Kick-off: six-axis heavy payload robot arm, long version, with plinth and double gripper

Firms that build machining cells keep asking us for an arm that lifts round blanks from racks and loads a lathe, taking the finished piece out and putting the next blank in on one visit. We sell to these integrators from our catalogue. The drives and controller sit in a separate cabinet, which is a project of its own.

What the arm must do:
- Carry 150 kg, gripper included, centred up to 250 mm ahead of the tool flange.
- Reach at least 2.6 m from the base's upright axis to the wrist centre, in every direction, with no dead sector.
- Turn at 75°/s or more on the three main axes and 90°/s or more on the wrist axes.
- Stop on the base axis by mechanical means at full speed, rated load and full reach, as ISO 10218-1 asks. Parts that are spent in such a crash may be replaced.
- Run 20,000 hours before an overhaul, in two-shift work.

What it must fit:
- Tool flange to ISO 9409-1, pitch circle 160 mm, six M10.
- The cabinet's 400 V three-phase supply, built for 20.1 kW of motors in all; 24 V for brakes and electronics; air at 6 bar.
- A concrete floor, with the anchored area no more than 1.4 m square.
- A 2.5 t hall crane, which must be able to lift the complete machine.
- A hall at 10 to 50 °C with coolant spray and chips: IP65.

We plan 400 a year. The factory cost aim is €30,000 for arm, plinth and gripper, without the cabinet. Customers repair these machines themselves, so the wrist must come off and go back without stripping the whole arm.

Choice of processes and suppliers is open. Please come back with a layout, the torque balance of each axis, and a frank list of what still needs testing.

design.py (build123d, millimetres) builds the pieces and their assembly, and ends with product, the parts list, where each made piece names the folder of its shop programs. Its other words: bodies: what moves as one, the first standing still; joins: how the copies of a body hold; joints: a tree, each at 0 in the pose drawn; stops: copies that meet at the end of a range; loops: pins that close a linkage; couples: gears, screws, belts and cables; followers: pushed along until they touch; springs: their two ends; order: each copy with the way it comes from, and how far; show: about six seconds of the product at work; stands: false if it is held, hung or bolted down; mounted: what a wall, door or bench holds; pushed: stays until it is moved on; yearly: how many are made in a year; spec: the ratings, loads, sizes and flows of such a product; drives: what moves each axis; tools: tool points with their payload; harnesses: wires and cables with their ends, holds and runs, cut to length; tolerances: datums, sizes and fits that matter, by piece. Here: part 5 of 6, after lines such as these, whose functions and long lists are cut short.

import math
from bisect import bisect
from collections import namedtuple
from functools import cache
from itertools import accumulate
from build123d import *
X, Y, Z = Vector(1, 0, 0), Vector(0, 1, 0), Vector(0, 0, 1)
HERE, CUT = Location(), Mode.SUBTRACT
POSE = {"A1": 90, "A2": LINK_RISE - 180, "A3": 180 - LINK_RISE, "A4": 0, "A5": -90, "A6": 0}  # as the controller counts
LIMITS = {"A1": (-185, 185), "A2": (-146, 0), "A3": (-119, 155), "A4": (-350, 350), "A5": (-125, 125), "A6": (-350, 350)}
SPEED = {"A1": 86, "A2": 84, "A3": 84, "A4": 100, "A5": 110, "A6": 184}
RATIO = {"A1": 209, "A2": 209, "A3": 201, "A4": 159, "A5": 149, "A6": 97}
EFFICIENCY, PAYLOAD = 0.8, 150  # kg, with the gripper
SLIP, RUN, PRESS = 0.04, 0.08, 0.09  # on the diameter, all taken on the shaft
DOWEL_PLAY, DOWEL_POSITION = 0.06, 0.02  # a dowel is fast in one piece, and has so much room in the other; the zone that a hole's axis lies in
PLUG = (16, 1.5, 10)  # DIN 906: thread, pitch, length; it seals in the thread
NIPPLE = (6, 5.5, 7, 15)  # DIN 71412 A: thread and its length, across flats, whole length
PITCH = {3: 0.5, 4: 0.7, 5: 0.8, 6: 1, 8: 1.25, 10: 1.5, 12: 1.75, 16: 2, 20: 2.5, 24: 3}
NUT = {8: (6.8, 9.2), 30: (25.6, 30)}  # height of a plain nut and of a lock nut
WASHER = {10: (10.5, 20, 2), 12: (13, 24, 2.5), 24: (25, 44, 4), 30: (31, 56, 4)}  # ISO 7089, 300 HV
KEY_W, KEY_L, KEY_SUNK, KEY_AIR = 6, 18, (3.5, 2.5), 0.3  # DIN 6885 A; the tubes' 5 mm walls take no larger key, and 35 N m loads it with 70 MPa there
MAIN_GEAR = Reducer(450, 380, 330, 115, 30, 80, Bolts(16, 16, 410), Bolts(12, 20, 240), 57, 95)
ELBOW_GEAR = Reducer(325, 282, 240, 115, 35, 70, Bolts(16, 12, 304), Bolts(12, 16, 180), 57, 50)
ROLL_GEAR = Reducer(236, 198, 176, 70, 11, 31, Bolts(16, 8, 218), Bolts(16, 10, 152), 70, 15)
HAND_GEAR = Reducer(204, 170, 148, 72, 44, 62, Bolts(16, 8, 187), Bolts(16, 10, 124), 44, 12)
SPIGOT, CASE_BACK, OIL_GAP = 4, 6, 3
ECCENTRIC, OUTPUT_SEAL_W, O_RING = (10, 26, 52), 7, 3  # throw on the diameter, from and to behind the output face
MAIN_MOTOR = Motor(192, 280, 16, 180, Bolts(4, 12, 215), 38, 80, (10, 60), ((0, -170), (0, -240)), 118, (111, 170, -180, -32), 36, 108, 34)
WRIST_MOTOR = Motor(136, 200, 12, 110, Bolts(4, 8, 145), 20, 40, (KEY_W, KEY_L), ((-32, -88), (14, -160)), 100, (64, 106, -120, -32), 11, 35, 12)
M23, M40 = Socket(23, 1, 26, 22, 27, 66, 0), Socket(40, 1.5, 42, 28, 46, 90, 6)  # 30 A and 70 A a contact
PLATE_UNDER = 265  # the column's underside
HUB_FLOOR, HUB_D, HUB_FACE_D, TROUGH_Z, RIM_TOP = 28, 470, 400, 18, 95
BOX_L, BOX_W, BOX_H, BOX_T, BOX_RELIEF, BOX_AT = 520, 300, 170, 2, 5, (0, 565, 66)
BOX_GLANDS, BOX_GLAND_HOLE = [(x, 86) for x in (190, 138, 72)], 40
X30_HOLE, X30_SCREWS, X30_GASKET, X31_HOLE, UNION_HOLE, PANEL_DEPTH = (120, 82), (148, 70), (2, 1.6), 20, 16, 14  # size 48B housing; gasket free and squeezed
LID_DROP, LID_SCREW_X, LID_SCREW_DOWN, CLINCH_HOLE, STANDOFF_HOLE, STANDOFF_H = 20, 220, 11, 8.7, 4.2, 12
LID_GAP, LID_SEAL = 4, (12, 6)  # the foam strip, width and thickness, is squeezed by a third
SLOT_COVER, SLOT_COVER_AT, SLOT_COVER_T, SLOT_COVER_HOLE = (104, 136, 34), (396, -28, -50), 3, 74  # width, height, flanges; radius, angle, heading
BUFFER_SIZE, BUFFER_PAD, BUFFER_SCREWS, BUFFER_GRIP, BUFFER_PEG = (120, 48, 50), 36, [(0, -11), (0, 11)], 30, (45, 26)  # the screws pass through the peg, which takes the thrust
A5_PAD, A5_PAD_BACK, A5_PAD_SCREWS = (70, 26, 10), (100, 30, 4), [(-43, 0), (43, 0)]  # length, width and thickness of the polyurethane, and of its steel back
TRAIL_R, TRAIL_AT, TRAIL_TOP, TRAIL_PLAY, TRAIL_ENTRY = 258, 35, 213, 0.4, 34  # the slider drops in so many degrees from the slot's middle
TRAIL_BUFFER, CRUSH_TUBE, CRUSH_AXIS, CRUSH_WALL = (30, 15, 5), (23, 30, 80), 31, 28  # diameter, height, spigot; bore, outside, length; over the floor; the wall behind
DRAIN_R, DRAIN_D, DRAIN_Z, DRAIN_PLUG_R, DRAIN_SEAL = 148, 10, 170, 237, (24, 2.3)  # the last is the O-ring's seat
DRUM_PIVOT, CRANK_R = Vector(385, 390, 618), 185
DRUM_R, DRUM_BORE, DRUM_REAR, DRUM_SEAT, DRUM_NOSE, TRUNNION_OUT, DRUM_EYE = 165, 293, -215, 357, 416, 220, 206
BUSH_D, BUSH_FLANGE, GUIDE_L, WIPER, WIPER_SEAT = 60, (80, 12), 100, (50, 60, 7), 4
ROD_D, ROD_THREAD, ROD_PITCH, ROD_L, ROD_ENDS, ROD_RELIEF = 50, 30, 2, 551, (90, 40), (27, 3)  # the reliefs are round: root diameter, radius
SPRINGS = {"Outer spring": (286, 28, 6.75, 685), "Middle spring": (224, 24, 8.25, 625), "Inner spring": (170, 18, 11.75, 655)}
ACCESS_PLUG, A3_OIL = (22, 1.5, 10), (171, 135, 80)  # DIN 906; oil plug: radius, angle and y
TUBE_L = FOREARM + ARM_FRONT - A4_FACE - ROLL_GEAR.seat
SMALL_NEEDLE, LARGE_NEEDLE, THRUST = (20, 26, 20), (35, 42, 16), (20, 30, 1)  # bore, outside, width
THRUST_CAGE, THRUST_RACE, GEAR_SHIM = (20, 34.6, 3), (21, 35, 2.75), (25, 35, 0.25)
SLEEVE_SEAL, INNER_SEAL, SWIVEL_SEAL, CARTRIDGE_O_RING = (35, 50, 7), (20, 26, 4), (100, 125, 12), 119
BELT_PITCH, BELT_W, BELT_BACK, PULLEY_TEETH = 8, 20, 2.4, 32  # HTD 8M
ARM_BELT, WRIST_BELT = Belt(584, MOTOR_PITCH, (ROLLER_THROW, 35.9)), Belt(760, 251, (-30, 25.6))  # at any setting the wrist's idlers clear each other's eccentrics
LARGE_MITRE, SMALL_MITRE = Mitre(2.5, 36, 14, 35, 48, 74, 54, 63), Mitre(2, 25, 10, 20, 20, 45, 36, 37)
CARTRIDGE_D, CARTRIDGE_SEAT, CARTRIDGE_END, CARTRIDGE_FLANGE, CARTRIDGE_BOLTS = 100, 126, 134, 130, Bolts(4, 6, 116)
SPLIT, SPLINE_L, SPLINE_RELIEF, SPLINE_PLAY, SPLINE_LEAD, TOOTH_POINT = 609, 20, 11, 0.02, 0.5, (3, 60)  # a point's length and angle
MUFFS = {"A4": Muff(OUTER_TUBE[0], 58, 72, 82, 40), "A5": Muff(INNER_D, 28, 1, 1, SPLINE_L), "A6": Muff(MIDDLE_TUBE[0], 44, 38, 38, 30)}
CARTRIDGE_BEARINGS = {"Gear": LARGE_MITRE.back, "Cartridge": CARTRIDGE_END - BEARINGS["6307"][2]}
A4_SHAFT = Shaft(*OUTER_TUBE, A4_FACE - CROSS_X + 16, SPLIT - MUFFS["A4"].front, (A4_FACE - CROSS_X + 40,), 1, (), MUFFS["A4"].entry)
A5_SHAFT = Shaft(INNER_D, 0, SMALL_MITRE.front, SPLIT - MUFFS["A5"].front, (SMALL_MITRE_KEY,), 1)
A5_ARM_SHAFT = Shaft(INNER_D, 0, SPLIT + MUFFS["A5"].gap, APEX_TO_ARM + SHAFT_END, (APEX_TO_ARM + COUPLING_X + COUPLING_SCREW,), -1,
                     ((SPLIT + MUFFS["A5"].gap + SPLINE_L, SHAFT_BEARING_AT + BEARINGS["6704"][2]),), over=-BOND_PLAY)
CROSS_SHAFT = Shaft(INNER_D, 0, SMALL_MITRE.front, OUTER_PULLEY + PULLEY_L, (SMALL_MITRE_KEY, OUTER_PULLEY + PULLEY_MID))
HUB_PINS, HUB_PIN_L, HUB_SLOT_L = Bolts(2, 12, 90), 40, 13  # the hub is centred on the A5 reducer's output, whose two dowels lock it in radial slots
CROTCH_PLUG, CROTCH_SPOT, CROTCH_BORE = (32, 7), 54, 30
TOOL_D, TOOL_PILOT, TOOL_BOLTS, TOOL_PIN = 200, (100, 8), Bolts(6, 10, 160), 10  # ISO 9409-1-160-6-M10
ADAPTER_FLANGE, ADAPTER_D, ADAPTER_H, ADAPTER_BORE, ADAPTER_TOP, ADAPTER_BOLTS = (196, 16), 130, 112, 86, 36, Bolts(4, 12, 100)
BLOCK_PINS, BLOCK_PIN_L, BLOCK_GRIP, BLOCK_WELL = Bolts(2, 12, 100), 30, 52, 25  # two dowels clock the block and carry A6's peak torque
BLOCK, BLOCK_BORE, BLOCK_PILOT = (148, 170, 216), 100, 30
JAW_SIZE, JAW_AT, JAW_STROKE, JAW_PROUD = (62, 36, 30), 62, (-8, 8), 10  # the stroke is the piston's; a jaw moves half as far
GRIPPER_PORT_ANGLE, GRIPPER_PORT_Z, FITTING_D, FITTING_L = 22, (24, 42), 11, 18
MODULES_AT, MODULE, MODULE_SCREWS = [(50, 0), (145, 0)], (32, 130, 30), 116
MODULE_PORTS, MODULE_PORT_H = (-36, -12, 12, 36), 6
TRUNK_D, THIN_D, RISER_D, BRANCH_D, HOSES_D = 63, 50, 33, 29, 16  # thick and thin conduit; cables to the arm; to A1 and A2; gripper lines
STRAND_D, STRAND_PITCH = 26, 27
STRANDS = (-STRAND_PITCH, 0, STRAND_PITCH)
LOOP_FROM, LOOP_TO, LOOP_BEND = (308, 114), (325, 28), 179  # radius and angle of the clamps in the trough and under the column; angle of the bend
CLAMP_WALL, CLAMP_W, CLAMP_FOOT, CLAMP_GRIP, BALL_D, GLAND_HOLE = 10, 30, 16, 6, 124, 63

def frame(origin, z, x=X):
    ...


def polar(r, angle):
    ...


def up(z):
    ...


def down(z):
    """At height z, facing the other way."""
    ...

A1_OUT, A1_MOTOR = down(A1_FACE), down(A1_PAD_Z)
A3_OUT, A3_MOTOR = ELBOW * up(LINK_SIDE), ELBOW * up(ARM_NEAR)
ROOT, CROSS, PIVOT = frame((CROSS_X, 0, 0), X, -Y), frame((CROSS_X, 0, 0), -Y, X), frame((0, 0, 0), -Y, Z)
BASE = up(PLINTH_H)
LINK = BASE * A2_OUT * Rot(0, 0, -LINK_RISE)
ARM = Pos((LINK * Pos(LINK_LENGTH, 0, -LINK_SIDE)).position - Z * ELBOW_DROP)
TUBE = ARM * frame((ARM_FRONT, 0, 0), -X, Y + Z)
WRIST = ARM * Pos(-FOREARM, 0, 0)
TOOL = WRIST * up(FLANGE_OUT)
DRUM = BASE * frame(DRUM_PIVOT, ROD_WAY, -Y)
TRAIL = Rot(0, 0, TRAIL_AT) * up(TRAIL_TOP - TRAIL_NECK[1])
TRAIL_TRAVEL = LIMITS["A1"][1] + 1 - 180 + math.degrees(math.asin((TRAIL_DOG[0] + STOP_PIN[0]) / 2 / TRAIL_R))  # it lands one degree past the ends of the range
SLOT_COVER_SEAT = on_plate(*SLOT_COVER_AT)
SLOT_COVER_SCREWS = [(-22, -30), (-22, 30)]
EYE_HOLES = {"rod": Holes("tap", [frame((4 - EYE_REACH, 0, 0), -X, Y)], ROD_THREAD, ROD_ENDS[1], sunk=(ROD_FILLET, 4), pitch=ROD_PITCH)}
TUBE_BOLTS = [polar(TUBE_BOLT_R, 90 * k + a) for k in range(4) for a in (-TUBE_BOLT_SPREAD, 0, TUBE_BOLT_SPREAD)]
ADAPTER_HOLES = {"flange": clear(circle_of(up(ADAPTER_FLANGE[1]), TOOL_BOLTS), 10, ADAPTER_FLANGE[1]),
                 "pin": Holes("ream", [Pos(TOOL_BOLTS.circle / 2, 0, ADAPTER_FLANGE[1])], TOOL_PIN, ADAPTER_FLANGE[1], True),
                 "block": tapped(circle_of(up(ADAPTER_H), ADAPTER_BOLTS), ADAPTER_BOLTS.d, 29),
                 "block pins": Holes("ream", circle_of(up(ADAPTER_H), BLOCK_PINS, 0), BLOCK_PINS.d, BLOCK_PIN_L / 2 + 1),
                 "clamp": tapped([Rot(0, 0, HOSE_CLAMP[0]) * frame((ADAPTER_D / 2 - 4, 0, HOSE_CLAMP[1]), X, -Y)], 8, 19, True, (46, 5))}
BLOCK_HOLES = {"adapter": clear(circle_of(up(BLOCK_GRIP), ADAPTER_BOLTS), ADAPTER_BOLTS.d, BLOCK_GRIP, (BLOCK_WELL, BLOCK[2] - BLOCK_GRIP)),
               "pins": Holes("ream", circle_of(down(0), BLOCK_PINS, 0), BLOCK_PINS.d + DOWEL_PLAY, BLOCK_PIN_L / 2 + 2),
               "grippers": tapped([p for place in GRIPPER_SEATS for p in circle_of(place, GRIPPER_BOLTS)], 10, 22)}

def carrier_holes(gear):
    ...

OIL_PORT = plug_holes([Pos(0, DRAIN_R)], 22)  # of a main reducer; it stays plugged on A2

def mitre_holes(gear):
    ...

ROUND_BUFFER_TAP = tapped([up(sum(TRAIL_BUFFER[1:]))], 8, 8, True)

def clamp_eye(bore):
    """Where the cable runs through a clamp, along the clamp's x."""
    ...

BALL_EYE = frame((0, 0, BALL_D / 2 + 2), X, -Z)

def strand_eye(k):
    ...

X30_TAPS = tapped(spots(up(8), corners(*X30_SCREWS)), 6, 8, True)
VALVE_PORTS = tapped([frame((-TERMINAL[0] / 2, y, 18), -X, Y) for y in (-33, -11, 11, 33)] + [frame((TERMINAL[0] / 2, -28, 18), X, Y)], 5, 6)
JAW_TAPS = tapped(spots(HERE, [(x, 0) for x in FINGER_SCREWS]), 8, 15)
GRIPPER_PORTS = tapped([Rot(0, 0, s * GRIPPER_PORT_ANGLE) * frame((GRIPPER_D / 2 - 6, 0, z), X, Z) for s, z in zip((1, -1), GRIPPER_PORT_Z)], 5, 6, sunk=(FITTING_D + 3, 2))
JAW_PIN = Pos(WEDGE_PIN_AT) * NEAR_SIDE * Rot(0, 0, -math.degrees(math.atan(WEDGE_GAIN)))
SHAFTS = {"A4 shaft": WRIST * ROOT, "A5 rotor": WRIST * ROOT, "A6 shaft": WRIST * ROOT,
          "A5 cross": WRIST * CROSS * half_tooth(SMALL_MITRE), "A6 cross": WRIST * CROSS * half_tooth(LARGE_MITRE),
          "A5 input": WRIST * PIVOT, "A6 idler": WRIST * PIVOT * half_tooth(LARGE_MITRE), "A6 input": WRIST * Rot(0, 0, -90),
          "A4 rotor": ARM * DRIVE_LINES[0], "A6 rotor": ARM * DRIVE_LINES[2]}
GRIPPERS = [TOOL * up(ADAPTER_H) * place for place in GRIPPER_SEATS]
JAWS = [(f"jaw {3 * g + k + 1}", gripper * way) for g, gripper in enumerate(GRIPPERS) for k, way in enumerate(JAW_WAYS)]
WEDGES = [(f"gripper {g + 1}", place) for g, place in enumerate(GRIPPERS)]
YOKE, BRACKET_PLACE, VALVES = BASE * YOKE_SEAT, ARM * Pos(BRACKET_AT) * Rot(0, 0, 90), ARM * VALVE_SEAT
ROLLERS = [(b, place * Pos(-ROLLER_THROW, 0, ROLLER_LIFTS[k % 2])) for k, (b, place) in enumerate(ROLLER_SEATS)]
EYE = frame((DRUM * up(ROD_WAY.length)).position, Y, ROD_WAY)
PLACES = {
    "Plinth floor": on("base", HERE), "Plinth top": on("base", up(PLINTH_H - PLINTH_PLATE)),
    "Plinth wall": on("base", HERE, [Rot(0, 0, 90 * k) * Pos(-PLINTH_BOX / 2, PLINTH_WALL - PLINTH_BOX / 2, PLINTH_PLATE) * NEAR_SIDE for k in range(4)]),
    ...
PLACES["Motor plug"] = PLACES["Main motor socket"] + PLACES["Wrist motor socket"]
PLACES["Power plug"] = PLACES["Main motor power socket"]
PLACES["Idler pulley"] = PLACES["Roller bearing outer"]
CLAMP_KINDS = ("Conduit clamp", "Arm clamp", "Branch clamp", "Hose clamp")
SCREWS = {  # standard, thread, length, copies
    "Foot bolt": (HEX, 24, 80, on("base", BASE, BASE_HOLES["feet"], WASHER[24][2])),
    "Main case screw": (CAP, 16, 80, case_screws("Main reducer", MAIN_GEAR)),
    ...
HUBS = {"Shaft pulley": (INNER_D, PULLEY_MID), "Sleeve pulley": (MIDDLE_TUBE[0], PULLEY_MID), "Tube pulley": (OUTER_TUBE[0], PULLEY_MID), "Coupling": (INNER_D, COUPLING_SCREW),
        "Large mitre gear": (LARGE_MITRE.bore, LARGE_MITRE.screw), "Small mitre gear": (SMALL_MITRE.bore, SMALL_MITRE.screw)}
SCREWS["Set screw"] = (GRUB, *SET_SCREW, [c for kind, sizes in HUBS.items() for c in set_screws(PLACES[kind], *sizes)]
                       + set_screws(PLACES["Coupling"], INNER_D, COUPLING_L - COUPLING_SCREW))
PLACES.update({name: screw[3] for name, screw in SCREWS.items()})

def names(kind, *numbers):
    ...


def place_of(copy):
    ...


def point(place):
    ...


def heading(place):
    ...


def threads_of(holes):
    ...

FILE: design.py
def thread(male, d, z0, z1, pitch=None):
    return {"male": male, "d": d, "pitch": pitch or PITCH[d], "from": [0, 0, z0], "to": [0, 0, z1]}


def made(material, finish, *kinds):
    return {kind: {"folder": kind.lower().replace(" ", "_"), "material": material, "finish": finish} for kind in kinds}


def bought(name, finish, material, grams=None, threads=None):
    return {"bought": name, "finish": finish, "material": material, **({"grams": round(grams)} if grams else {}), **({"threads": threads} if threads else {})}


def reducer_pieces(name, gear, unit, finish, inputs):
    holes, grams = carrier_holes(gear), gear.kg * 1000
    return {f"{name} case": bought(unit, finish, "steel", 0.3 * grams), f"{name} bearing": bought(unit, "steel", "steel", 0.03 * grams),
            f"{name} carrier": bought(unit, "blackened steel", "steel", 0.64 * grams, holes.kind == "tap" and threads_of(holes) + threads_of(OIL_PORT) * (gear is MAIN_GEAR)),
            f"{name} seal": bought(unit, "brown rubber", "rubber FKM"), f"{name} O ring": bought(f"O-ring {gear.pilot - 5} x {O_RING} FKM", "green rubber", "rubber FKM"),
            **{kind: bought(unit, "steel", "steel") for kind in inputs}}


def motor_pieces(name, motor, unit):
    parts = {"housing": (BLACK, "aluminium", 0.24), "stator": ("copper", "steel", 0.4), "rotor": ("steel", "steel", 0.24), "brake": ("blackened steel", "steel", 0.1),
             "resolver": ("brass", "steel", 0.01), "socket": ("dark grey paint", "zinc", 0.005)}
    pieces = {f"{name} {part}": bought(unit, finish, material, share * motor.kg * 1000) for part, (finish, material, share) in parts.items()}
    pieces[f"{name} socket"]["threads"] = [thread(True, M23.thread, 0, 10, M23.pitch)]
    if motor is MAIN_MOTOR:
        pieces[f"{name} power socket"] = {**pieces[f"{name} socket"], "threads": [thread(True, M40.thread, 0, 10, M40.pitch)]}
    return pieces


ORANGE, BLACK = "#e2661f paint", "#262626 paint"
GRIPPER_UNIT = "three-jaw high-force gripper with double-acting pneumatic cylinder, bore 112, jaw stroke 8, grip 10 kN at 6 bar, pressure-holding valve and two position switches"
PIECES = {
    **made("mild steel S235", "#33383c paint", "Plinth floor", "Plinth wall"), **made("mild steel S235", "#77736f paint", "Plinth top"),
    **made("ductile iron", ORANGE, "Base", "Column", "Link arm", "Drum yoke"),
    **made("aluminium A356", ORANGE, "Arm housing", "Forearm tube", "Wrist fork", "Wrist cover", "Swivel housing"), **made("aluminium A356", BLACK, "Drum"),
    **made("steel DC01", BLACK, "Connector box", "Box lid"), **made("mild steel S235", BLACK, "Skirt", "Box rib", "Corner bar", "Drum cover", "Conduit bracket"),
    **made("mild steel S235", ORANGE, "Shoulder hatch", "Elbow hatch", "Belt cover"), **made("mild steel S235", "zinc steel", "Fork pocket", "Slot cover", "Keeper"),
    **made("aluminium 5052-H32", "#d8c8a8 paint", "Valve plate"), **made("FR4", "green plastic", "Resolver board"),
    **made("phosphor bronze", "bronze", "Rod guide"), **made("acetal (POM)", "white plastic", "Spring pilot"), **made("spring steel", "blackened steel", *SPRINGS),
    **made("alloy steel 42CrMo4", "steel", "Pivot pin", "Crank pin", "Stub shaft"), **made("alloy steel 42CrMo4", "chrome", "Rod"),
    **made("alloy steel 42CrMo4", "blackened steel", "Tool flange", "Stop pin", "Trailing stop"),
    **made("steel C45", "blackened steel", "Rod eye", "Coupling", "Bearing cartridge", "Roller eccentric"), **made("steel C45", "zinc steel", "Finger"),
    **made("ductile iron", "blackened steel", "Piston"), **made("mild steel S235", "blackened steel", "Short post", "Long post", "Crush tube"),
    **made("steel C45", "steel", "A4 shaft", "A5 shaft", "A6 shaft", "A4 arm shaft", "A5 arm shaft", "A6 arm shaft"),
    **made("hardened shaft steel", "steel", "Countershaft", "Sleeve", "Cross shaft", "Pitch shaft"),
    **made("steel C45", "blackened steel", "A4 muff", "A5 muff", "A6 muff"), **made("aluminium 6061-T6", "aluminium", "Nose plate"),
    **made("aluminium 7075-T6", "aluminium", "Shaft pulley", "Sleeve pulley", "Tube pulley", "Idler pulley"), **made("aluminium 7075-T6", ORANGE, "Pitch hub"),
    **made("aluminium 6061-T6", "#262626 anodised", "Gripper adapter", "Gripper block"),
    **reducer_pieces("Main reducer", MAIN_GEAR, "cycloidal reducer 450, 7000 Nm, 1:209, with main bearings and input gear", BLACK, ("A1 pinion", "A2 pinion")),
    **reducer_pieces("Elbow reducer", ELBOW_GEAR, "cycloidal reducer 325, 4900 Nm, 1:201, with main bearings and input gear", BLACK, ("A3 pinion",)),
    **reducer_pieces("Roll reducer", ROLL_GEAR, "cycloidal reducer 236, 1900 Nm, 1:159, sealed and greased, with main bearings and hollow input, keyway 6 to drawing", ORANGE, ("Roll eccentric",)),
    **reducer_pieces("Hand reducer", HAND_GEAR, "cycloidal reducer 204, 1400 Nm, 1:149 (A5) or 1:97 (A6), sealed and greased, with main bearings", BLACK, ("Hand eccentric",)),
    **motor_pieces("Main motor", MAIN_MOTOR, "AC servo motor 192, 36 Nm at standstill, 4.4 kW at 3000 rpm, 400 V, with 24 V brake of 45 Nm and resolver"),
    **motor_pieces("Wrist motor", WRIST_MOTOR, "AC servo motor 136, 11 Nm at standstill, 2.3 kW at 3000 rpm, 400 V, with 24 V brake and resolver"),
    **{kind: bought(f"M{size.thread} cable plug, 630 V {amps} A", "nickel", "zinc", grams, [thread(False, size.thread, 0, 10, size.pitch)])
       for kind, size, amps, grams in (("Motor plug", M23, 30, 110), ("Power plug", M40, 70, 340))},
    "Input seal": bought("shaft seal DIN 3760 55x80x10 FKM", "brown rubber", "rubber FKM"),
    "Rod wiper": bought("metal-cased rod wiper {}x{}x{}".format(*WIPER), "black rubber", "rubber NBR"),
    **{f"Pivot bearing {part}": bought("sealed spherical roller bearing BS2-2208-2RS", "steel", "bearing steel 100Cr6") for part in ("outer", "inner")},
    **{kind: bought(f"mitre gear, module {g.module}, {g.teeth} teeth, hardened and ground, bore {g.bore} H7, keyway {KEY_W} JS9 and set screw hole cut to drawing before hardening", "steel", "steel", threads=threads_of(mitre_holes(g)))
       for kind, g in (("Large mitre gear", LARGE_MITRE), ("Small mitre gear", SMALL_MITRE))},
    **{kind: bought(f"toothed belt HTD {belt.length}-8M-{BELT_W}", "black rubber", "rubber CR") for kind, belt in (("Arm belt", ARM_BELT), ("Wrist belt", WRIST_BELT))},
    **{kind: bought("shaft seal {}x{}x{} FKM".format(*sizes), "brown rubber", "rubber FKM") for kind, sizes in (("Sleeve seal", SLEEVE_SEAL), ("Inner seal", INNER_SEAL), ("Swivel seal", SWIVEL_SEAL))},
    "Cartridge O ring": bought(f"O-ring {CARTRIDGE_D - 5} x {O_RING} FKM", "green rubber", "rubber FKM"),
    **{f"{kind} bearing {part}": bought(f"open ball bearing {size}", "steel", "bearing steel 100Cr6") for kind, size in (("Gear", "6007"), ("Swivel", "61820")) for part in ("outer", "inner")},
    **{f"{kind} bearing {part}": bought(f"sealed ball bearing {size}-2RS", "steel", "bearing steel 100Cr6")
       for kind, size in (("Cartridge", "6307"), ("Counter", "6004"), ("Tube", "61910"), ("Roller", "63005")) for part in ("outer", "inner")},
    **{f"Shaft bearing {part}": bought("sealed ball bearing 6704-2RS C3", "steel", "bearing steel 100Cr6") for part in ("outer", "inner")},
    "Small needle bearing": bought("sealed needle roller bearing HK2020-2RS", "steel", "steel"), "Large needle bearing": bought("sealed needle roller bearing HK3516-2RS", "steel", "steel"),
    **{kind: {**bought(f"circlip DIN 471 {size}", "blackened steel", "spring steel"), "flexible": True} for kind, size in (("Circlip", "60x2"), ("Shaft circlip", "20x1.2"))},
    **{f"Thrust bearing {part}": bought("needle roller thrust bearing AXK 2035 with races AS 2035 and GS 81104", "steel", "bearing steel 100Cr6") for part in ("outer", "inner")},
    "Gear shim": bought("shim washer DIN 988 {}x{}x{}, chosen to suit".format(*GEAR_SHIM), "steel", "steel"),
    "Thrust washer": bought("thrust washer {}x{}x{}, bronze with PTFE".format(*THRUST), "bronze", "phosphor bronze"),
    "Key": bought("parallel key DIN 6885 A 6x6x18", "steel", "steel C45"),
    "Base dowel": {"bought": "ISO2338 20x50"}, "Tool dowel": {"bought": "ISO2338 10x20"}, "Foot washer": {"bought": "ISO7089 M24"}, "Yoke dowel": {"bought": "ISO2338 20x40"},
    "Sword pin": bought("diamond dowel pin DIN 6321 C 20, hardened and ground", "steel", "steel"), "Block dowel": {"bought": f"ISO2338 {BLOCK_PINS.d}x{BLOCK_PIN_L}"},
    "Hub dowel": bought(f"hardened pull dowel ISO 8735 {HUB_PINS.d}x{HUB_PIN_L}", "steel", "steel"),
    "Flange washer": {"bought": "ISO7089 M10"}, "Block washer": {"bought": "ISO7089 M12"},
    "Piston nut": bought(f"all-metal lock nut ISO 10513 M{ROD_THREAD}x{ROD_PITCH}, class 10", "zinc steel", "steel", threads=[thread(False, ROD_THREAD, 0, NUT[ROD_THREAD][1], ROD_PITCH)]),
    "Piston washer": bought("washer {}x{}x{}, 300 HV".format(*WASHER[ROD_THREAD]), "zinc steel", "steel"), "Holder nut": {"bought": "ISO7040 M8"}, "Earth nut": {"bought": "ISO4032 M8"},
    "Clinch nut": {"bought": "CLINCH M6"}, "Standoff": {"bought": f"STANDOFF M3x{STANDOFF_H}"},
    "Eye bolt": bought("high-tensile lifting eye M16, grade 8, sizes as DIN 580, 4 t along its shank and 1 t across", "blackened steel", "steel", threads=[thread(True, 16, 0, -27)]),
    **{kind: bought(f"taper screw plug DIN 906 M{d}x{pitch}", "zinc steel", "steel", threads=[thread(True, d, 0, -length, pitch)])
       for kind, (d, pitch, length) in (("Oil plug", PLUG), ("Access plug", ACCESS_PLUG))},
    "Grease nipple": bought("grease nipple DIN 71412 A M6", "zinc steel", "steel", threads=[thread(True, NIPPLE[0], 0, -NIPPLE[1])]),
    "Lid seal": bought("self-adhesive EPDM foam strip {}x{}".format(*LID_SEAL), "black rubber", "foam"),
    "Thread cap": bought("thread protection plug M20", "white plastic", "PA6", threads=[thread(True, 20, 0, -12)]),
    "Plate plug": bought("screw plug with collar M20", "zinc steel", "steel", threads=[thread(True, 20, 0, -12)]),
    "Arm plug": bought("ribbed sealing plug 90", "black rubber", "rubber NBR"), "Block plug": bought(f"ribbed sealing plug {BLOCK_WELL}", "black rubber", "rubber NBR"),
    "Fork plug": bought("gearbox end cap {}x{}, rubber on a steel cup".format(*CROTCH_PLUG), "black rubber", "rubber NBR"),
    "Buffer": bought(f"stop buffer, steel with two polyurethane pads {BUFFER_PAD} thick", "black plastic", "steel", 1200),
    "Round buffer": bought("stop buffer {} x {}, polyurethane on a steel back tapped M8".format(*TRAIL_BUFFER), "black plastic", "steel", 40, threads_of(ROUND_BUFFER_TAP)),
    "Wrist buffer": bought("stop buffer {} x {} x {}, polyurethane 95 Shore A on a steel back with two holes".format(*A5_PAD), "black plastic", "steel", 115),
    "Drain O ring": bought(f"O-ring {DRAIN_SEAL[0] - 2 * O_RING} x {O_RING} FKM", "green rubber", "rubber FKM"),
    **{kind: bought(f"hinged cable clamp {bore}", "black plastic", "PA6") for kind, bore in (("Conduit clamp", TRUNK_D), ("Arm clamp", THIN_D), ("Branch clamp", BRANCH_D), ("Hose clamp", HOSES_D))},
    "Ball holder": bought(f"ball-joint conduit clamp {TRUNK_D}", "black plastic", "PA6"),
    "Hose strap": {**bought("double-loop cable tie 9 x 900", "black plastic", "PA6"), "flexible": True},
    "Bundle clamp": bought(f"hinged cable clamp {len(STRANDS)} x {STRAND_D}", "black plastic", "PA6"),
    "Cover grommet": bought(f"split cable grommet {GLAND_HOLE} for {SLOT_COVER_T} mm sheet", "black rubber", "rubber NBR"),
    "Cable gland": bought(f"split cable gland M{BOX_GLAND_HOLE}x1.5 IP68, with multi-hole insert and sealing ring", "black plastic", "PA6", threads=[thread(True, BOX_GLAND_HOLE, 0, -PANEL_DEPTH, 1.5)]),
    "Motor connector": bought("heavy-duty panel connector 48B IP65 with screen clamps, 690 V, 70 A contacts for A1 to A3 and 40 A for the rest", "grey paint", "aluminium", 950, threads_of(X30_TAPS)),
    "Connector gasket": bought("flange gasket 48B", "black rubber", "rubber NBR"),
    "Data socket": bought("M23 panel socket, 12 poles", "nickel", "zinc", 60, [thread(True, X31_HOLE, 0, -PANEL_DEPTH, 1.5)]),
    "Bus socket": bought("M12 panel socket, 5 poles", "nickel", "zinc", 25, [thread(True, UNION_HOLE, 0, -PANEL_DEPTH, 1.5)]),
    "Air union": bought("push-in bulkhead union 6", "nickel", "brass", 30, [thread(True, UNION_HOLE, 0, -PANEL_DEPTH, 1.5)]),
    **{kind: bought(f"panel nut M{d}x1.5", "nickel", "brass", threads=[thread(False, d, 0, 4, 1.5)]) for kind, d in (("Large panel nut", X31_HOLE), ("Small panel nut", UNION_HOLE), ("Gland nut", BOX_GLAND_HOLE))},
    "Valve terminal": bought("valve terminal, 5/2 double-solenoid valves 24 V 1 W", "aluminium", "aluminium", 900, threads_of(VALVE_PORTS)),
    "Field module": bought("fieldbus I/O module IP67, 24 V, M12", "black plastic", "PBT-GF30", 180),
    "Gripper body": bought(GRIPPER_UNIT, "#8c7a45 anodised aluminium", "aluminium", 4200, threads_of(GRIPPER_PORTS)),
    "Wedge piston": bought(GRIPPER_UNIT, "steel", "steel", 800), "Jaw": bought(GRIPPER_UNIT, "blackened steel", "steel", 450, threads_of(JAW_TAPS)),
    "Hose fitting": bought("push-in fitting M5 for 6 mm tube", "nickel", "brass", threads=[thread(True, 5, 0, -4)]),
    **{name: {"bought": f"{standard} M{d}x{length}"} for name, (standard, d, length, _) in SCREWS.items()},
}
PIECES["Rod"]["threads"] = [thread(True, ROD_THREAD, shoulder + s * 2 * ROD_RELIEF[1], shoulder + s * length, ROD_PITCH) for s, shoulder, length in zip((-1, 1), (0, ROD_L), ROD_ENDS)]
PIECES["Rod eye"]["threads"] = threads_of(EYE_HOLES["rod"])

BODIES = {"base": []}
for kind, copies in PLACES.items():
    for name, (carrier, _) in zip(names(kind), copies):
        BODIES.setdefault(carrier, []).append(name)


def joined(how, firsts, seconds):
    return [[a, b, how] for a, b in zip(firsts, seconds * len(firsts) if len(seconds) == 1 else seconds)]


def twice(copies):
    return [c for c in copies for _ in range(2)]


HOLLOW_SHAFTS = ["A6 shaft-1", "Sleeve-1", "Sleeve-2"]
JOINS = [
    *joined("weld", names("Plinth wall"), ["Plinth floor-1"]), *joined("weld", names("Plinth wall"), ["Plinth top-1"]),  # fillet welds, MAG
    *joined("weld", names("Plinth wall"), names("Plinth wall", 2, 3, 4, 1)), *joined("weld", names("Box rib") + names("Corner bar"), ["Connector box-1"]),
    *joined("press", ["Base dowel-1", "Sword pin-1"], ["Plinth top-1"]), *joined("press", names("Block dowel"), ["Gripper adapter-1"]),
    *joined("press", names("Hub dowel"), ["Hand reducer carrier-1"]),
    *joined("press", names("Yoke dowel"), ["Column-1"]), ["Tool dowel-1", "Tool flange-1", "press"],  # m6 in H7, drawn to size
    *joined("press", names("Clinch nut") + names("Standoff"), ["Connector box-1"]), ["Lid seal-1", "Box lid-1", "glue"],
    *joined("press", ["A1 pinion-1", "A2 pinion-1", "A3 pinion-1"], names("Main motor rotor")),  # keyed, and slid on hot to spare the motors' bearings
    *joined("press", names("Input seal"), ["Column-1", "Column-1", "Arm housing-1"]),
    *joined("press", names("Pivot pin"), ["Drum-1"]), ["Crank pin-1", "Link arm-1", "press"], ["Rod wiper-1", "Rod guide-1", "press"],
    *joined("press", names("Pivot bearing inner"), names("Pivot pin") + ["Crank pin-1"]),
    ["Rod guide-1", "Drum-1", "press"], *joined("press", names("Stop pin"), ["Link arm-1"] * 4 + ["Column-1"]), ["Arm plug-1", "Arm housing-1", "press"], ["Fork plug-1", "Wrist fork-1", "press"],
    *joined("press", names("Block plug"), ["Gripper block-1"]),
    ["Circlip-1", "Rod guide-1", "snap"], ["Shaft circlip-1", "A5 shaft-1", "snap"],
    *joined("press", names("Roller bearing inner"), names("Roller eccentric")), *joined("press", names("Roller bearing outer"), names("Idler pulley")),
    *[join for kind in ("Gear bearing outer", "Cartridge bearing outer", "Sleeve seal") for join in joined("press", names(kind), names("Bearing cartridge"))],
    *joined("press", ["Swivel bearing outer-1", "Swivel seal-1"], ["Swivel housing-1"]), *joined("press", names("Tube bearing inner"), ["A4 arm shaft-1"]),
    *joined("press", names("Counter bearing outer") + ["Tube bearing outer-1", "Nose plate-1"], ["Arm housing-1"]),
    *joined("press", names("Small needle bearing"), twice(HOLLOW_SHAFTS) + ["A6 arm shaft-1"]), *joined("press", names("Inner seal"), HOLLOW_SHAFTS),
    *joined("press", names("Large needle bearing"), ["A4 shaft-1", *twice(["A4 arm shaft-1"])]),
    *[[f"{axis} muff-1", f"{axis} arm shaft-1", "glue"] for axis in MUFFS],  # retaining compound
    ["Shaft bearing outer-1", "A6 arm shaft-1", "press"], ["Shaft bearing inner-1", "A5 arm shaft-1", "glue"],  # retaining compound
    # On h6 shafting these rings are push fits; the front tube bearing's and the swivel's float in their seats
    *[join for kind in CARTRIDGE_BEARINGS for join in joined("press", names(f"{kind} bearing inner"), HOLLOW_SHAFTS)], *joined("press", names("Counter bearing inner"), names("Countershaft")),
    ["Tube bearing outer-2", "Nose plate-1", "press"], ["Swivel bearing inner-1", "Bearing cartridge-3", "press"],
    ["A4 shaft-1", "Roll eccentric-1", "press"], *joined("glue", ["Pitch shaft-1", "Stub shaft-1"], names("Hand eccentric")),  # retaining compound; the keys carry the torque
    ["Hose strap-1", "Forearm tube-1", "tie"],
]


# ======== Joints and drives
def hinge(name, parent, child, place, **more):
    return {"name": name, "type": "hinge", "on": parent, "moves": child, "at": point(place), "axis": heading(place), **more}


AXES = {"A1": ("base", "column", BASE * A1_OUT), "A2": ("column", "link", LINK * down(0)), "A3": ("link", "arm", ARM * A3_OUT * down(0)),
        "A4": ("arm", "fork", WRIST * ROOT), "A5": ("fork", "hand", WRIST * PIVOT), "A6": ("hand", "flange", TOOL)}
# The A5 and A6 shafts run through the joints before their own. They are counted from the link that carries their gears, as the controller takes the coupling out
SHAFT_HOMES = {"A4 shaft": "arm", "A4 rotor": "arm", "A6 rotor": "arm", "A5 rotor": "fork", "A5 cross": "fork", "A5 input": "hand",
               "A6 shaft": "fork", "A6 cross": "fork", "A6 idler": "hand", "A6 input": "hand"}

JOINTS = [
    *[hinge(axis, *links, range=[limit - POSE[axis] for limit in LIMITS[axis]]) for axis, links in AXES.items()],
    *[hinge(rotor, home, rotor, place) for (rotor, place), (home, _) in zip(PLACES["Main motor rotor"], PLACES["Main motor housing"])],
    *[hinge(shaft, home, shaft, SHAFTS[shaft]) for shaft, home in SHAFT_HOMES.items()],
    *[hinge(wheel, home, wheel, place) for (wheel, place), (home, _) in zip(PLACES["Roller bearing outer"], ROLLERS)],
    hinge("drum swing", "column", "drum", BASE * frame(DRUM_PIVOT, Y)),
    hinge("trailing stop", "base", "trailing stop", BASE * TRAIL, range=[-TRAIL_TRAVEL, TRAIL_TRAVEL]),
    {"name": "rod stroke", "type": "slide", "on": "drum", "moves": "rod", "at": point(DRUM * up(DRUM_NOSE)), "axis": heading(DRUM)},
    *[{"name": jaw, "type": "slide", "on": "flange", "moves": jaw, "at": point(place), "axis": heading(place * Rot(0, 90, 0))} for jaw, place in JAWS],
    *[{"name": wedge, "type": "slide", "on": "flange", "moves": wedge, "at": point(place), "axis": heading(place), "range": list(JAW_STROKE)} for wedge, place in WEDGES],
]
LOOPS = [{"between": ["rod", "link"], "at": point(EYE), "axis": heading(EYE)},
         *[{"type": "slot", "between": [WEDGES[k // 3][0], jaw], "at": point(place * JAW_PIN), "axis": heading(place * JAW_PIN), "along": heading(place * JAW_PIN * Rot(0, 90, 0))}
           for k, (jaw, place) in enumerate(JAWS)]]


def couple(follows, drive, between, **how):
    return {"follows": follows, "drive": drive, "between": between, **how}


COUPLES = [
    couple("A1 rotor", "A1", ["A1 pinion-1", "Main reducer carrier-1"], ratio=-RATIO["A1"], unit=True),
    couple("A2 rotor", "A2", ["A2 pinion-1", "Main reducer carrier-2"], ratio=-RATIO["A2"], unit=True),
    couple("A3 rotor", "A3", ["A3 pinion-1", "Elbow reducer carrier-1"], ratio=RATIO["A3"], unit=True),
    couple("A4 shaft", "A4", ["Roll eccentric-1", "Roll reducer carrier-1"], ratio=-RATIO["A4"], unit=True),
    couple("A4 rotor", "A4 shaft", ["Shaft pulley-1", "Tube pulley-1"], belt="Arm belt-1"),
    couple("A5 input", "A5", ["Hand eccentric-1", "Hand reducer carrier-1"], ratio=RATIO["A5"], unit=True),
    couple("A5 cross", "A5 input", ["Shaft pulley-3", "Shaft pulley-4"], belt="Wrist belt-2"),
    couple("A5 rotor", "A5 cross", ["Small mitre gear-1", "Small mitre gear-2"], ratio=-1),
    couple("A6 input", "A6", ["Hand eccentric-2", "Hand reducer carrier-2"], ratio=-RATIO["A6"], unit=True),
    couple("A6 idler", "A6 input", ["Large mitre gear-3", "Large mitre gear-4"], ratio=-1),
    couple("A6 cross", "A6 idler", ["Sleeve pulley-2", "Sleeve pulley-3"], belt="Wrist belt-1"),
    couple("A6 shaft", "A6 cross", ["Large mitre gear-1", "Large mitre gear-2"], ratio=-1),
    couple("A6 rotor", "A6 shaft", ["Shaft pulley-2", "Sleeve pulley-1"], belt="Arm belt-2"),
    *[couple(f"roller {n}", shaft, [f"Idler pulley-{n}", wheel], belt=belt) for n, (shaft, wheel, belt) in enumerate(
        (("A4 shaft", "Tube pulley-1", "Arm belt-1"), ("A6 shaft", "Sleeve pulley-1", "Arm belt-2"), ("A6 idler", "Sleeve pulley-3", "Wrist belt-1"), ("A5 input", "Shaft pulley-4", "Wrist belt-2")), 1)],
]
MOTORS = {f"A{k + 1}": (("Main motor", MAIN_MOTOR) if k < 3 else ("Wrist motor", WRIST_MOTOR)) + (k % 3 + 1,) for k in range(6)}
REDUCER_RATED = {"A1": 7000, "A2": 7000, "A3": 4900, "A4": 1900, "A5": 1400, "A6": 1400}  # N m; each bears 2.5 times that when starting and stopping
# Rated is what a drive holds at rest and at low speed without end. At full speed a motor's continuous torque is less, 14 N m on A1 to A3,
# so fast moves draw on the peak, and the controller watches the mean heating and the winding sensors.
COUPLED = {"A5": {"with": "A4"}, "A6": {"with": "A5"}}  # A6 turns with A4 too
DRIVES = [{"joint": axis, "by": [f"{name} stator-{n}", f"{name} rotor-{n}"], "speed": SPEED[axis], "brake": True, **COUPLED.get(axis, {}),
           "rated": min(int(motor.rated * RATIO[axis] * EFFICIENCY), REDUCER_RATED[axis]), "peak": min(int(motor.peak * RATIO[axis] * EFFICIENCY), 2.5 * REDUCER_RATED[axis])}
          for axis, (name, motor, n) in MOTORS.items()]
DRIVES += [{"joint": wedge, "by": [f"Gripper body-{g + 1}", f"Wedge piston-{g + 1}"], "rated": 5400, "peak": 5400, "speed": 40} for g, (wedge, _) in enumerate(WEDGES)]  # at 6 bar


# ======== Tolerances
def block_dowel_holes(holes, face, pilot):
    """Placed from the joint's face and its pilot."""
    return {"datums": [face, pilot], "features": [{"at": point(place * up(-holes.depth / 2)), "size": "H7", "position": DOWEL_POSITION} for place in holes.places]}


TOLERANCES = {"Gripper adapter": block_dowel_holes(ADAPTER_HOLES["block pins"], [0, BLOCK_PILOT, ADAPTER_H], [0, (BLOCK_PILOT - SLIP) / 2, ADAPTER_H + SPIGOT / 2]),
              "Gripper block": block_dowel_holes(BLOCK_HOLES["pins"], [0, BLOCK_PILOT, 0], [0, BLOCK_PILOT / 2, SPIGOT / 2])}


# ======== Order of assembly
def put(copies, way, travel):
    """way: a direction."""
    return {"put": [copies] if isinstance(copies, str) else copies, "from": heading(way) if isinstance(way, Location) else list(way), "travel": travel}


def fit(kind, *numbers, travel=None):
    """Steps for copies that come in along their own z, like ones together."""
    ways = {}
    for copy in names(kind, *numbers):
        ways.setdefault(tuple(heading(place_of(copy))), []).append(copy)
    return [put(copies, way, travel or SCREWS[kind][2] + 5) for way, copies in ways.items()]


def sidle(kind, centre, *numbers, travel=None):
    """Steps for copies that come in from the side, toward the centre's axis, and then go home."""
    aside = lambda place: (place.position - centre.position).project_to_plane(Plane((0, 0, 0), z_dir=heading(place))).normalized()
    return [{"put": [copy], "path": [point(Pos(Vector(heading(place_of(copy))) * (travel or SCREWS[kind][2] + 1))), point(Pos(aside(place_of(copy)) * 300))]} for copy in names(kind, *numbers)]


def group(name, way, travel, *parts):
    return [{"group": name, "steps": in_turn(*parts)}, put("@" + name, way, travel)]


def in_turn(*parts):
    return [step for part in parts for step in (part if isinstance(part, list) else [part])]


def span(first, count):
    return range(first, first + count)


def key(*numbers):
    return [put(copy, place_of(copy) * Rot(0, 90, 0), 8) for copy in names("Key", *numbers)]


SET_SCREW_OWNERS = [copy for kind in HUBS for copy in names(kind)]


def hub(copy, key_number, way, travel=60):
    return in_turn(key(key_number), put(copy, way, travel), fit("Set screw", SET_SCREW_OWNERS.index(copy) + 1, travel=34))


def bearing(kind, n, way, travel):
    return put([f"{kind} bearing outer-{n}", f"{kind} bearing inner-{n}"], way, travel)


def reducer(name, n, *inputs):
    parts = [f"{name} {part}-{n}" for part in ("case", "carrier", "seal")] + names(f"{name} bearing", 2 * n - 1, 2 * n) + list(inputs)
    return [put(parts, place_of(parts[0]), 150), put(f"{name} O ring-{n}", place_of(parts[0]) * down(0), 40)]


def connections(axis):
    """Socket, plug and their size, for power and for the resolver."""
    name, sizes, n = MOTORS[axis]
    if sizes is MAIN_MOTOR:
        return (f"{name} power socket-{n}", f"Power plug-{n}", M40), (f"{name} socket-{n}", f"Motor plug-{n}", M23)
    return [(f"{name} socket-{k}", f"Motor plug-{k + 3}", M23) for k in (2 * n - 1, 2 * n)]


def motor(axis):
    name, _, n = MOTORS[axis]
    parts = [f"{name} {part}-{n}" for part in ("housing", "stator", "rotor", "brake", "resolver")] + [socket for socket, *_ in connections(axis)]
    return put(parts, place_of(parts[0]) * down(0), 60)


def main_motor(n, travel):
    place = place_of(f"Main motor housing-{n}")
    return in_turn(group(f"A{n} drive", place * down(0), travel, motor(f"A{n}"), put(f"A{n} pinion-1", place, 90)), fit("Main motor screw", *span(4 * n - 3, 4)))


CLAMPS = [copy for kind in CLAMP_KINDS for copy in names(kind)]


def clamp(*copies):
    return [step for copy in copies for step in in_turn(put(copy, place_of(copy), 20), fit("Clamp screw", CLAMPS.index(copy) + 1, travel=150))]


def band_clamp(n):
    return in_turn(fit("Bundle clamp", n, travel=20), fit("Clamp screw", *span(len(CLAMPS) + 2 * n - 1, 2), travel=150))


def cartridge(n, gear_key):
    """A cartridge with its bearings, seals, hollow shaft and large mitre gear. The outer bearing is pressed onto the bare shaft, and into the cartridge
    by its outer ring; the gear's bearing follows under a sleeve that bears on both its rings, while the shaft stands on the anvil."""
    out = place_of(f"Bearing cartridge-{n}")
    apex = out * down(0)
    return in_turn(put(f"Bearing cartridge-{n}", out, 10), put(f"Cartridge O ring-{n}", apex, 50), put(f"Sleeve seal-{n}", out, 25),
                   group(f"hollow shaft {n}", out, 100, put(HOLLOW_SHAFTS[n - 1], out, 10), bearing("Cartridge", n, apex, 100)), bearing("Gear", n, apex, 50),
                   fit("Small needle bearing", 2 * n - 1, 2 * n, travel=25), put(f"Inner seal-{n}", apex, 10), hub(f"Large mitre gear-{n}", gear_key, apex))


def inner_shaft(copy, n, gear_key, way, travel):
    return in_turn(put(f"Gear shim-{n}", way, 20),
                   group(f"geared {copy[:-2].lower()}", way, travel, put(copy, way, 10), bearing("Thrust", n, way, 40), hub(f"Small mitre gear-{n}", gear_key, way)))


def roller(n, path):
    out = place_of(f"Roller eccentric-{n}")
    post = names("Short post" if n % 2 else "Long post", (n + 1) // 2)
    parts = [put(f"Idler pulley-{n}", out, 10), bearing("Roller", n, out, 25), put(f"Roller eccentric-{n}", out, 25),
             put(f"{'Short' if n % 2 else 'Long'} roller bolt-{(n + 1) // 2}", out, 80), put(post, out * down(0), 60)]
    return [{"group": f"roller {n}", "steps": parts}, {"put": [f"@roller {n}"], "path": path}]


def countershaft(n, first_key):
    return group(f"countershaft {n}", X, 160, put(f"Countershaft-{n}", X, 10), hub(f"Shaft pulley-{n}", first_key, X, 100), hub(f"Coupling-{2 * n - 1}", first_key + 1, X))


SWIVEL_STEPS = in_turn(
    put("Swivel housing-1", Z, 10), bearing("Swivel", 1, -Y, 30), put("Swivel seal-1", -Y, 20), fit("Oil plug", 7, travel=30),
    group("A6 gearing", Z, 130, reducer("Hand reducer", 2, "Hand eccentric-2"), group("stub", -Z, 70, put("Stub shaft-1", Z, 10), key(15, 16))), fit("Hand case screw", *span(17, 16)),
    {"put": ["Large mitre gear-4"], "path": [[0, 0, -45], [0, 150, 0]]}, fit("Set screw", SET_SCREW_OWNERS.index("Large mitre gear-4") + 1, travel=60),  # through the A5 reducer's opening
    group("A5 gearing", Y, 90, reducer("Hand reducer", 1, "Hand eccentric-1")), fit("Hand case screw", *span(1, 16)))
# The A4 reducer is screwed to the tube first; a long driver then reaches its carrier's screws through the tube.
FOREARM_STEPS = in_turn(
    put("Forearm tube-1", X, 10),
    group("A4 gearing", -X, A4_SHAFT.end, reducer("Roll reducer", 1, "Roll eccentric-1"), group("outer tube", X, 70, put("A4 shaft-1", X, 10), key(1), put("Large needle bearing-1", X, 20))),
    fit("Roll case screw"))
WRIST_STEPS = in_turn(
    put("Wrist fork-1", Z, 10), put("Fork plug-1", -X, 40), fit("Oil plug", 5, 6, travel=30), fit("Wrist buffer", travel=20), fit("Wrist buffer screw, thread lock"),
    group("long shafts", X, 160, cartridge(1, 5), inner_shaft("A5 shaft-1", 1, 3, -X, A5_SHAFT.end), put("Thrust washer-2", X, 40), put("Shaft circlip-1", X, 40)),
    fit("Cartridge screw", *span(1, 4)),
    group("cross drive", -Y, 170, cartridge(2, 9), inner_shaft("Cross shaft-1", 2, 7, Y, CROSS_SHAFT.end)), fit("Cartridge screw", *span(5, 4)),
    group("swivel", -X, 260, SWIVEL_STEPS), put("Pitch hub-1", Y, 60), fit("Hub dowel", travel=70), fit("Pitch carrier screw"), fit("Hub screw"),
    group("keyed pitch shaft", -Y, 300, put("Pitch shaft-1", Y, 10), key(11)),
    group("idler", -Y, 180, cartridge(3, 13)), fit("Cartridge screw", *span(9, 4)),
    hub("Sleeve pulley-2", 10, -Y, 70), roller(3, [[0, -80, 0]]), put("Wrist belt-1", -Y, 70), hub("Sleeve pulley-3", 14, -Y, 70), put("Thrust washer-1", -Y, 40),
    hub("Shaft pulley-3", 8, -Y), roller(4, [[0, -80, 0]]), put("Wrist belt-2", -Y, 40), hub("Shaft pulley-4", 12, -Y),
    put("Wrist cover-1", -Y, 50), fit("Wrist cover screw"), group("forearm", X, A5_SHAFT.end, FOREARM_STEPS),
    [{"put": [copy], "path": [[95, 0, 0], point(Pos((TUBE.position - place_of(copy).position).project_to_plane(Plane.YZ) / 5)), [TUBE_L, 0, 0]]} for copy in names("Roll carrier screw")],
    put("Tool flange-1", Z, 20), fit("Flange screw"), put("Tool dowel-1", Z, 20))
SHAFT_SET_STEPS = in_turn(
    put("Nose plate-1", X, 10), bearing("Tube", 2, -X, 20), put("A4 arm shaft-1", X, 50), fit("Large needle bearing", 2, 3, travel=20),
    group("inner shafts", -X, A5_ARM_SHAFT.end - SPLIT, put("A6 arm shaft-1", X, 10), fit("Small needle bearing", 7, travel=20), bearing("Shaft", 1, -X, 20),
          put("A5 arm shaft-1", X, A5_ARM_SHAFT.end - SPLIT), put("A5 muff-1", -X, 30), put("A6 muff-1", -X, 90)), put("A4 muff-1", -X, 150))
# The arm's belts are endless, and are flexed in through the window. Covers, hatches and motors sit on liquid sealant
# To tighten a belt, a spanner turns the eccentric through the window while a key locks it through the access hole.
# The wrist slides home on two guide studs, the fitter's, before its motors go on: the arm's shafts still turn freely as their splines meet.
ARM_STEPS = in_turn(
    put("Arm housing-1", Z, 10), put("Input seal-3", Y, 70), group("A3 gearing", Y, 70, reducer("Elbow reducer", 1)), fit("Elbow case screw"),
    fit("Oil plug", 8, 9, travel=20), put("Buffer-2", Y, 35), fit("Buffer screw", 3, 4),
    bearing("Tube", 1, X, 150), bearing("Counter", 1, X, 150), bearing("Counter", 2, X, 150), group("arm shafts", -X, A5_ARM_SHAFT.end - SPLIT, SHAFT_SET_STEPS),
    roller(1, [[30, 0, 0], [0, 120, 0]]), roller(2, [[30, 0, 0], [0, 120, 0]]),
    hub("Tube pulley-1", 2, X, 140), {"put": ["Arm belt-1"], "in_place": "threaded"}, countershaft(1, 17),
    hub("Sleeve pulley-1", 6, X, 110), {"put": ["Arm belt-2"], "in_place": "threaded"}, countershaft(2, 19), hub("Coupling-2", 4, X, 80),
    group("wrist", -X, 220, WRIST_STEPS), sidle("Flange washer", TUBE, *span(1, len(TUBE_BOLTS)), travel=5), sidle("Tube screw", TUBE),
    motor("A4"), motor("A5"), motor("A6"), fit("Wrist motor screw"), fit("Set screw", *span(len(SET_SCREW_OWNERS) + 1, 3), travel=34), fit("Access plug", travel=20),
    put("Belt cover-1", Y, 40), fit("Hatch screw", *span(13, 6)), main_motor(3, 330), put("Arm plug-1", -Y, 20))
# A bench press squeezes the springs while the nut goes on. A split collar on the rod holds the eye out until it is pinned; both are the fitter's tools.
DRUM_STEPS = in_turn(
    put("Drum-1", Z, 10), put("Rod guide-1", DRUM, 120), fit("Circlip", travel=560), fit("Rod wiper", travel=20), fit("Pivot pin", travel=70),
    bearing("Pivot", 1, -Y, 40), bearing("Pivot", 2, Y, 40), fit("Eye bolt", 3, travel=40), fit("Grease nipple", travel=10), *[fit(kind, travel=620) for kind in SPRINGS],
    group("rod with eye", DRUM, 640, put("Rod-1", DRUM, 10), put("Rod eye-1", DRUM, 50)),
    group("piston with pilot", DRUM * down(0), 220, put("Piston-1", DRUM, 10), put("Spring pilot-1", DRUM, 40), fit("Pilot screw")),
    fit("Piston washer", travel=160), fit("Piston nut", travel=160), fit("Drum cover", travel=20), fit("Drum cover screw"))
BOX_STEPS = in_turn(
    put("Connector box-1", Z, 10), put(names("Box rib") + names("Corner bar"), Z, 180), fit("Earth bolt"), fit("Earth nut", 1, travel=30), fit("Earth nut", 2, travel=30),
    fit("Clinch nut", travel=10), put(names("Standoff"), -Z, 15), put("Resolver board-1", Z, 180), fit("Board screw"),
    put("Connector gasket-1", Y, 10), put(["Motor connector-1", "Data socket-1", "Bus socket-1", "Air union-1"], Y, 30), fit("Connector screw"), fit("Large panel nut", travel=20), fit("Small panel nut", travel=20),
    fit("Cable gland", travel=20), fit("Gland nut", travel=20))
FOOT_STEPS = in_turn(
    put("Base-1", Z, 10), band_clamp(1), {**put("Trailing stop-1", Z, 55), "turn": {"at": point(BASE), "axis": [0, 0, 1], "angle": TRAIL_ENTRY}},
    *[group(f"A1 buffer {n}", Z, 40, put(f"Round buffer-{n}", Z, 10), fit("Crush tube", n, travel=10)) for n in (1, 2)],
    fit("Crush tube screw"), fit("Oil plug", 10, travel=20), fit("Drain O ring", travel=10))
TURRET_STEPS = in_turn(
    put("Column-1", Z, 10), put("Input seal-1", -Z, 100), group("A1 gearing", -Z, 60, reducer("Main reducer", 1)), fit("Main case screw", *span(1, 16)), band_clamp(2),
    fit("Stop pin", 5, travel=60), group("foot", -Z, 90, FOOT_STEPS), fit("Main carrier screw", *span(1, 12)))
GRIPPER_STEPS = in_turn(
    put("Gripper block-1", Z, 10),
    *[put([f"Gripper body-{g + 1}", f"Wedge piston-{g + 1}", *names("Jaw", *span(3 * g + 1, 3))], place, 20) for g, place in enumerate(GRIPPERS)], fit("Gripper screw"),
    fit("Finger", travel=20), fit("Finger screw"))
PLUG_WAYS = [(plug, [point(Pos(Vector(heading(place_of(plug))) * 14)), [0, 0, 500] if axis == "A1" else [0, -400, 0]]) for axis in AXES for _, plug, _ in connections(axis)]
ORDER = in_turn(
    put("Plinth floor-1", Z, 10), [put(wall, Z, 20) for wall in names("Plinth wall")], put("Plinth top-1", Z, 20), put(["Base dowel-1", "Sword pin-1"], Z, 40),
    group("turret", Z, 60, TURRET_STEPS), fit("Foot washer", travel=20), fit("Foot bolt"),
    fit("Oil plug", 1, 2, 3, 4, travel=20), clamp("Branch clamp-1", "Conduit clamp-1", "Conduit clamp-2"), main_motor(1, 700),
    put("Input seal-2", Y, 70), group("A2 gearing", Y, 60, reducer("Main reducer", 2), fit("Oil plug", 11, travel=20)), fit("Main case screw", *span(17, 16)), put("Buffer-1", Y, 35), fit("Buffer screw", 1, 2),
    group("link", Y, 80, put("Link arm-1", Y, 10), fit("Stop pin", 1, 2, 3, 4, travel=60), fit("Crank pin", travel=80), fit("Hatch screw", 19)), fit("Main carrier screw", *span(13, 12)), main_motor(2, 520),
    put("Shoulder hatch-1", Y, 70), fit("Hatch screw", *span(1, 6)),
    group("counterbalance", Y, 80, DRUM_STEPS), bearing("Pivot", 3, Y, 50), put("Keeper-1", Y, 20), fit("Keeper screw"),
    fit("Yoke dowel", travel=30), put("Drum yoke-1", Y, 80), fit("Yoke screw"),
    group("arm", -Y, 80, ARM_STEPS), fit("Elbow carrier screw"), put("Elbow hatch-1", Y, 20), fit("Hatch screw", *span(7, 6)),
    put("Valve plate-1", VALVES, 20), put("Conduit bracket-1", Z, 20), fit("Bracket screw"), put(["Valve terminal-1", *names("Field module")], VALVES, 20), fit("Valve screw"),
    clamp("Conduit clamp-3", *names("Arm clamp")), fit("Ball holder", travel=20), fit("Holder screw", travel=150), fit("Holder nut", travel=15), {"put": ["Hose strap-1"], "in_place": "tied"},
    put("Skirt-1", Y, 420), fit("Skirt screw", *span(1, 4)), group("connector box", Y, 60, BOX_STEPS), fit("Slot cover", travel=8), fit("Box screw", travel=200),
    sidle("Sheet screw", BASE * SLOT_COVER_SEAT * Pos(SLOT_COVER_SCREWS[0][0], -SLOT_COVER[0])), fit("Cover grommet", travel=20),
    put("Gripper adapter-1", Z, 20), fit("Flange washer", *span(len(TUBE_BOLTS) + 1, TOOL_BOLTS.count), travel=10), fit("Adapter screw"), fit("Block dowel", travel=20),
    group("gripper", Z, 30, GRIPPER_STEPS), fit("Block washer", travel=BLOCK[2]), fit("Block screw", travel=BLOCK[2] + 40), fit("Block plug", travel=20),
    fit("Hose fitting", travel=8), clamp("Hose clamp-1"), [{"put": [copy], "path": path} for copy, path in PLUG_WAYS],
    put("Skirt-2", -Y, 420), {"group": "lid", "steps": [put("Box lid-1", Z, 10), put("Lid seal-1", -Z, 40)]}, {"put": ["@lid"], "path": [[0, 0, LID_DROP + 1], [0, BOX_W + 20, 0]]},
    fit("Skirt screw", *span(5, 8)),
    fit("Eye bolt", 1, 2, travel=40), fit("Thread cap", travel=20), fit("Plate plug", travel=20), put("Fork pocket-1", -Y, 20), fit("Pocket bolt"))


# ======== Wiring
# All rails come from the cabinet, whose two-channel stop circuit cuts the drives and drops the brakes:
#   motor phases: six drives on a 600 V link; A1 to A3 up to 18 A rated and 54 A peak on 4 mm2 and M40 plugs, A4 to A6 5.5 A and 18 A on 1.5 mm2 and M23 plugs
#   screens: each motor cable's on its plug's shell and in a clamp of the motor connector
#   earth: a core to each motor; the motor connector's housing to the box's earth bolt, whose outer nuts take the cabinet's 16 mm2 lead; box to base by bare faces
#   brakes: 24 V, 9 A from one switch, 2 A each for A1 to A3 and 1 A for the rest, on a pair in the motor's own cable
#   resolver board: 24 V, 0.5 A and RS-485 through the data socket; it feeds and reads each resolver and winding sensor on a screened cable
#   field modules, valves and gripper switches: 24 V, 2 A and the field bus through the bus socket; air at 6 bar through the air union
DATA_NETS, BUS_NETS = ("+24V", "GND", "DATA_A", "DATA_B"), ("SCREEN", "IO_24V", "IO_0V", "CAN_H", "CAN_L")
SIGNAL_COLOURS = ("white", "brown", "green", "yellow", "grey", "pink", "blue", "red", "black")  # DIN 47100, twisted two by two; black sleeves the screen's tail
THICK_CONDUIT, THIN_CONDUIT, TORQUE_PER_AMP = "conduit 48", "conduit 38", 2
STRAND_LEADS, STRAND_LOOPS, STRAND_TAILS = (410, 355, 300), (1555, 1590, 1540), (148, 147, 160)
RESOLVER_LEADS = (565, 500, 440, 495, 430, 365)


def resolver_nets(axis):
    """Each winding, and the temperature sensor, on a twisted pair of its own. The screen ends on the shell of the motor's plug and on the board's earthed corner."""
    return f"{axis}_REF", "GND", f"{axis}_SIN+", f"{axis}_SIN-", f"{axis}_COS+", f"{axis}_COS-", f"{axis}_TEMP", "GND", "SCREEN"


def way(place, *points):
    return [point(place * Pos(*p)) for p in points]


def end(copy, by, place, **more):
    return {"on": copy, "by": by, "at": point(place), "out": heading(place), **more}


def panel_end(copy, by, **more):
    return end(copy, by, place_of(copy) * down(-PANEL_DEPTH), row=[1, 0, 0], **more)


def plug_end(socket, plug, size):
    return end(socket, f"M{size.thread}", place_of(socket) * up(size.plug_length), drawn=plug, keyed="inserts differ, and each cable reaches only its own motor")


def hose_end(n):
    return end(f"Hose fitting-{n}", "fitting", place_of(f"Hose fitting-{n}") * up(FITTING_L))


def port_end(module, port):
    copy = f"Field module-{module}"
    return end(copy, "M12 5", place_of(copy) * Pos(0, MODULE_PORTS[port], MODULE[2] + MODULE_PORT_H), keyed="numbered sleeves")


def hold(copy, eye):
    return {"by": copy, **fork_at(place_of(copy) * eye)}


def fork_at(place):
    return {"at": point(place), "along": heading(place)}


def signal_cable(kind, first, last, nets, amps=0.1, **more):
    return {"kind": kind, **more, "from": first, "to": last, "cores": [[net, str(k + 1), str(k + 1), SIGNAL_COLOURS[k], amps] for k, net in enumerate(nets)]}


def motor_cable(k):
    (size, d), amps = (4, 14.2) if k < 3 else (1.5, 10), round(DRIVES[k]["rated"] / RATIO[f"A{k + 1}"] / EFFICIENCY / TORQUE_PER_AMP, 1)
    cores = (("U", "black", amps), ("V", "brown", amps), ("PE", "green-yellow", 0), ("BRAKE", "red 1 mm2", 1 + (k < 3)), ("BRAKE_0V", "blue 1 mm2", 1 + (k < 3)), ("W", "grey", amps), ("SCREEN", "clear 1 mm2", 0))
    return {"kind": f"6x{size} screened robot cable 600 V", "d": d, "from": f"motors {k % 3}", "to": f"A{k + 1} power",
            "cores": [[f"A{k + 1}_{net}", str(7 * k + n + 1), str(n + 1), colour, load] for n, (net, colour, load) in enumerate(cores)]}


def motor_contacts(k):
    """Of one main motor and one wrist motor, whose cables share a strand."""
    place = place_of("Motor connector-1") * Pos(38 - 38 * k, 0) * down(-PANEL_DEPTH)
    return end("Motor connector-1", "screw", place, amps=70,
               pins={str(7 * m + n + 1): point(place * Pos(16 * (n // 4) - 8, side * (5 + 10 * (n % 4)))) for m, side in ((k, 1), (k + 3, -1)) for n in range(7)})


def strand(k):
    """From its gland, round A1 and back under the column's plate."""
    (low, start), (high, finish), x = LOOP_FROM, LOOP_TO, BOX_GLANDS[k][0]
    low, high, floor, roof = low + STRANDS[k], high + STRANDS[k], TROUGH_Z + STRAND_D / 2 + 1, PLATE_UNDER - STRAND_D / 2 - 1
    r, middle = (roof - floor) / 2, (low + high) / 2
    bend = [(*polar(middle + (high - middle) * v / r, LOOP_BEND + math.degrees(u / middle)), floor + r + v) for u, v in (polar(r, a) for a in range(-90, 91, 30))]
    loop = [(*polar(low, start + 30), floor), *bend, *[(*polar(high, a), roof) for a in range(LOOP_BEND - 30, finish + 20, -30)]]
    return {"via": [f"gland {k}", STRAND_LEADS[k], *way(BASE, (x - 25, low + 50 - 8 * k, 130), (*polar(low + 8, start - 14), 62)), f"trough {k}",
                    STRAND_LOOPS[k], *way(BASE, *loop), f"plate {k}", STRAND_TAILS[k], "slot"], "cover": "braid"}


def tied(*via):
    return {"via": list(via), "cover": "ties"}


def hose(first, last):
    return {"kind": "blue PU hose 6x4", "d": 6, "from": first, "to": last}


ARM_HARNESS = {
    "name": "Arm cable set", "after": "Motor plug-9",
    "ends": {**{f"motors {k}": motor_contacts(k) for k in range(3)},
             "air in": panel_end("Air union-1", "fitting"), "air": hose_end(5), "bus in": panel_end("Bus socket-1", "solder", pitch=2), "bus": port_end(2, 1),
             **{f"J{k}": {"board": "Resolver board-1", "ref": f"J{k}", "keyed": "numbered sleeves"} for k in range(1, 7)},
             **{f"{axis} {kind}": plug_end(*pair) for axis in AXES for kind, pair in zip(("power", "resolver"), connections(axis))}},
    "holds": {"cover": hold("Cover grommet-1", HERE), "tub": hold("Branch clamp-1", clamp_eye(BRANCH_D)), "ball": hold("Ball holder-1", BALL_EYE),
              **{f"gland {k}": hold(copy, HERE) for k, copy in enumerate(names("Cable gland"))},
              **{f"{name} {k}": hold(copy, strand_eye(k)) for name, copy in zip(("trough", "plate"), names("Bundle clamp")) for k in range(len(STRANDS))},
              **{name: hold(copy, clamp_eye(THIN_D)) for name, copy in zip(("arm front", "arm rear"), names("Arm clamp"))},
              **{name: hold(copy, clamp_eye(TRUNK_D)) for name, copy in zip(("column near", "column far", "link"), names("Conduit clamp"))},
              "slot": fork_at(BASE * frame((325, 20, 270), (0, -0.8, 0.6))), "cuff": fork_at(BASE * frame((440, -290, 345), (0.3, -0.95, 0), Z))},
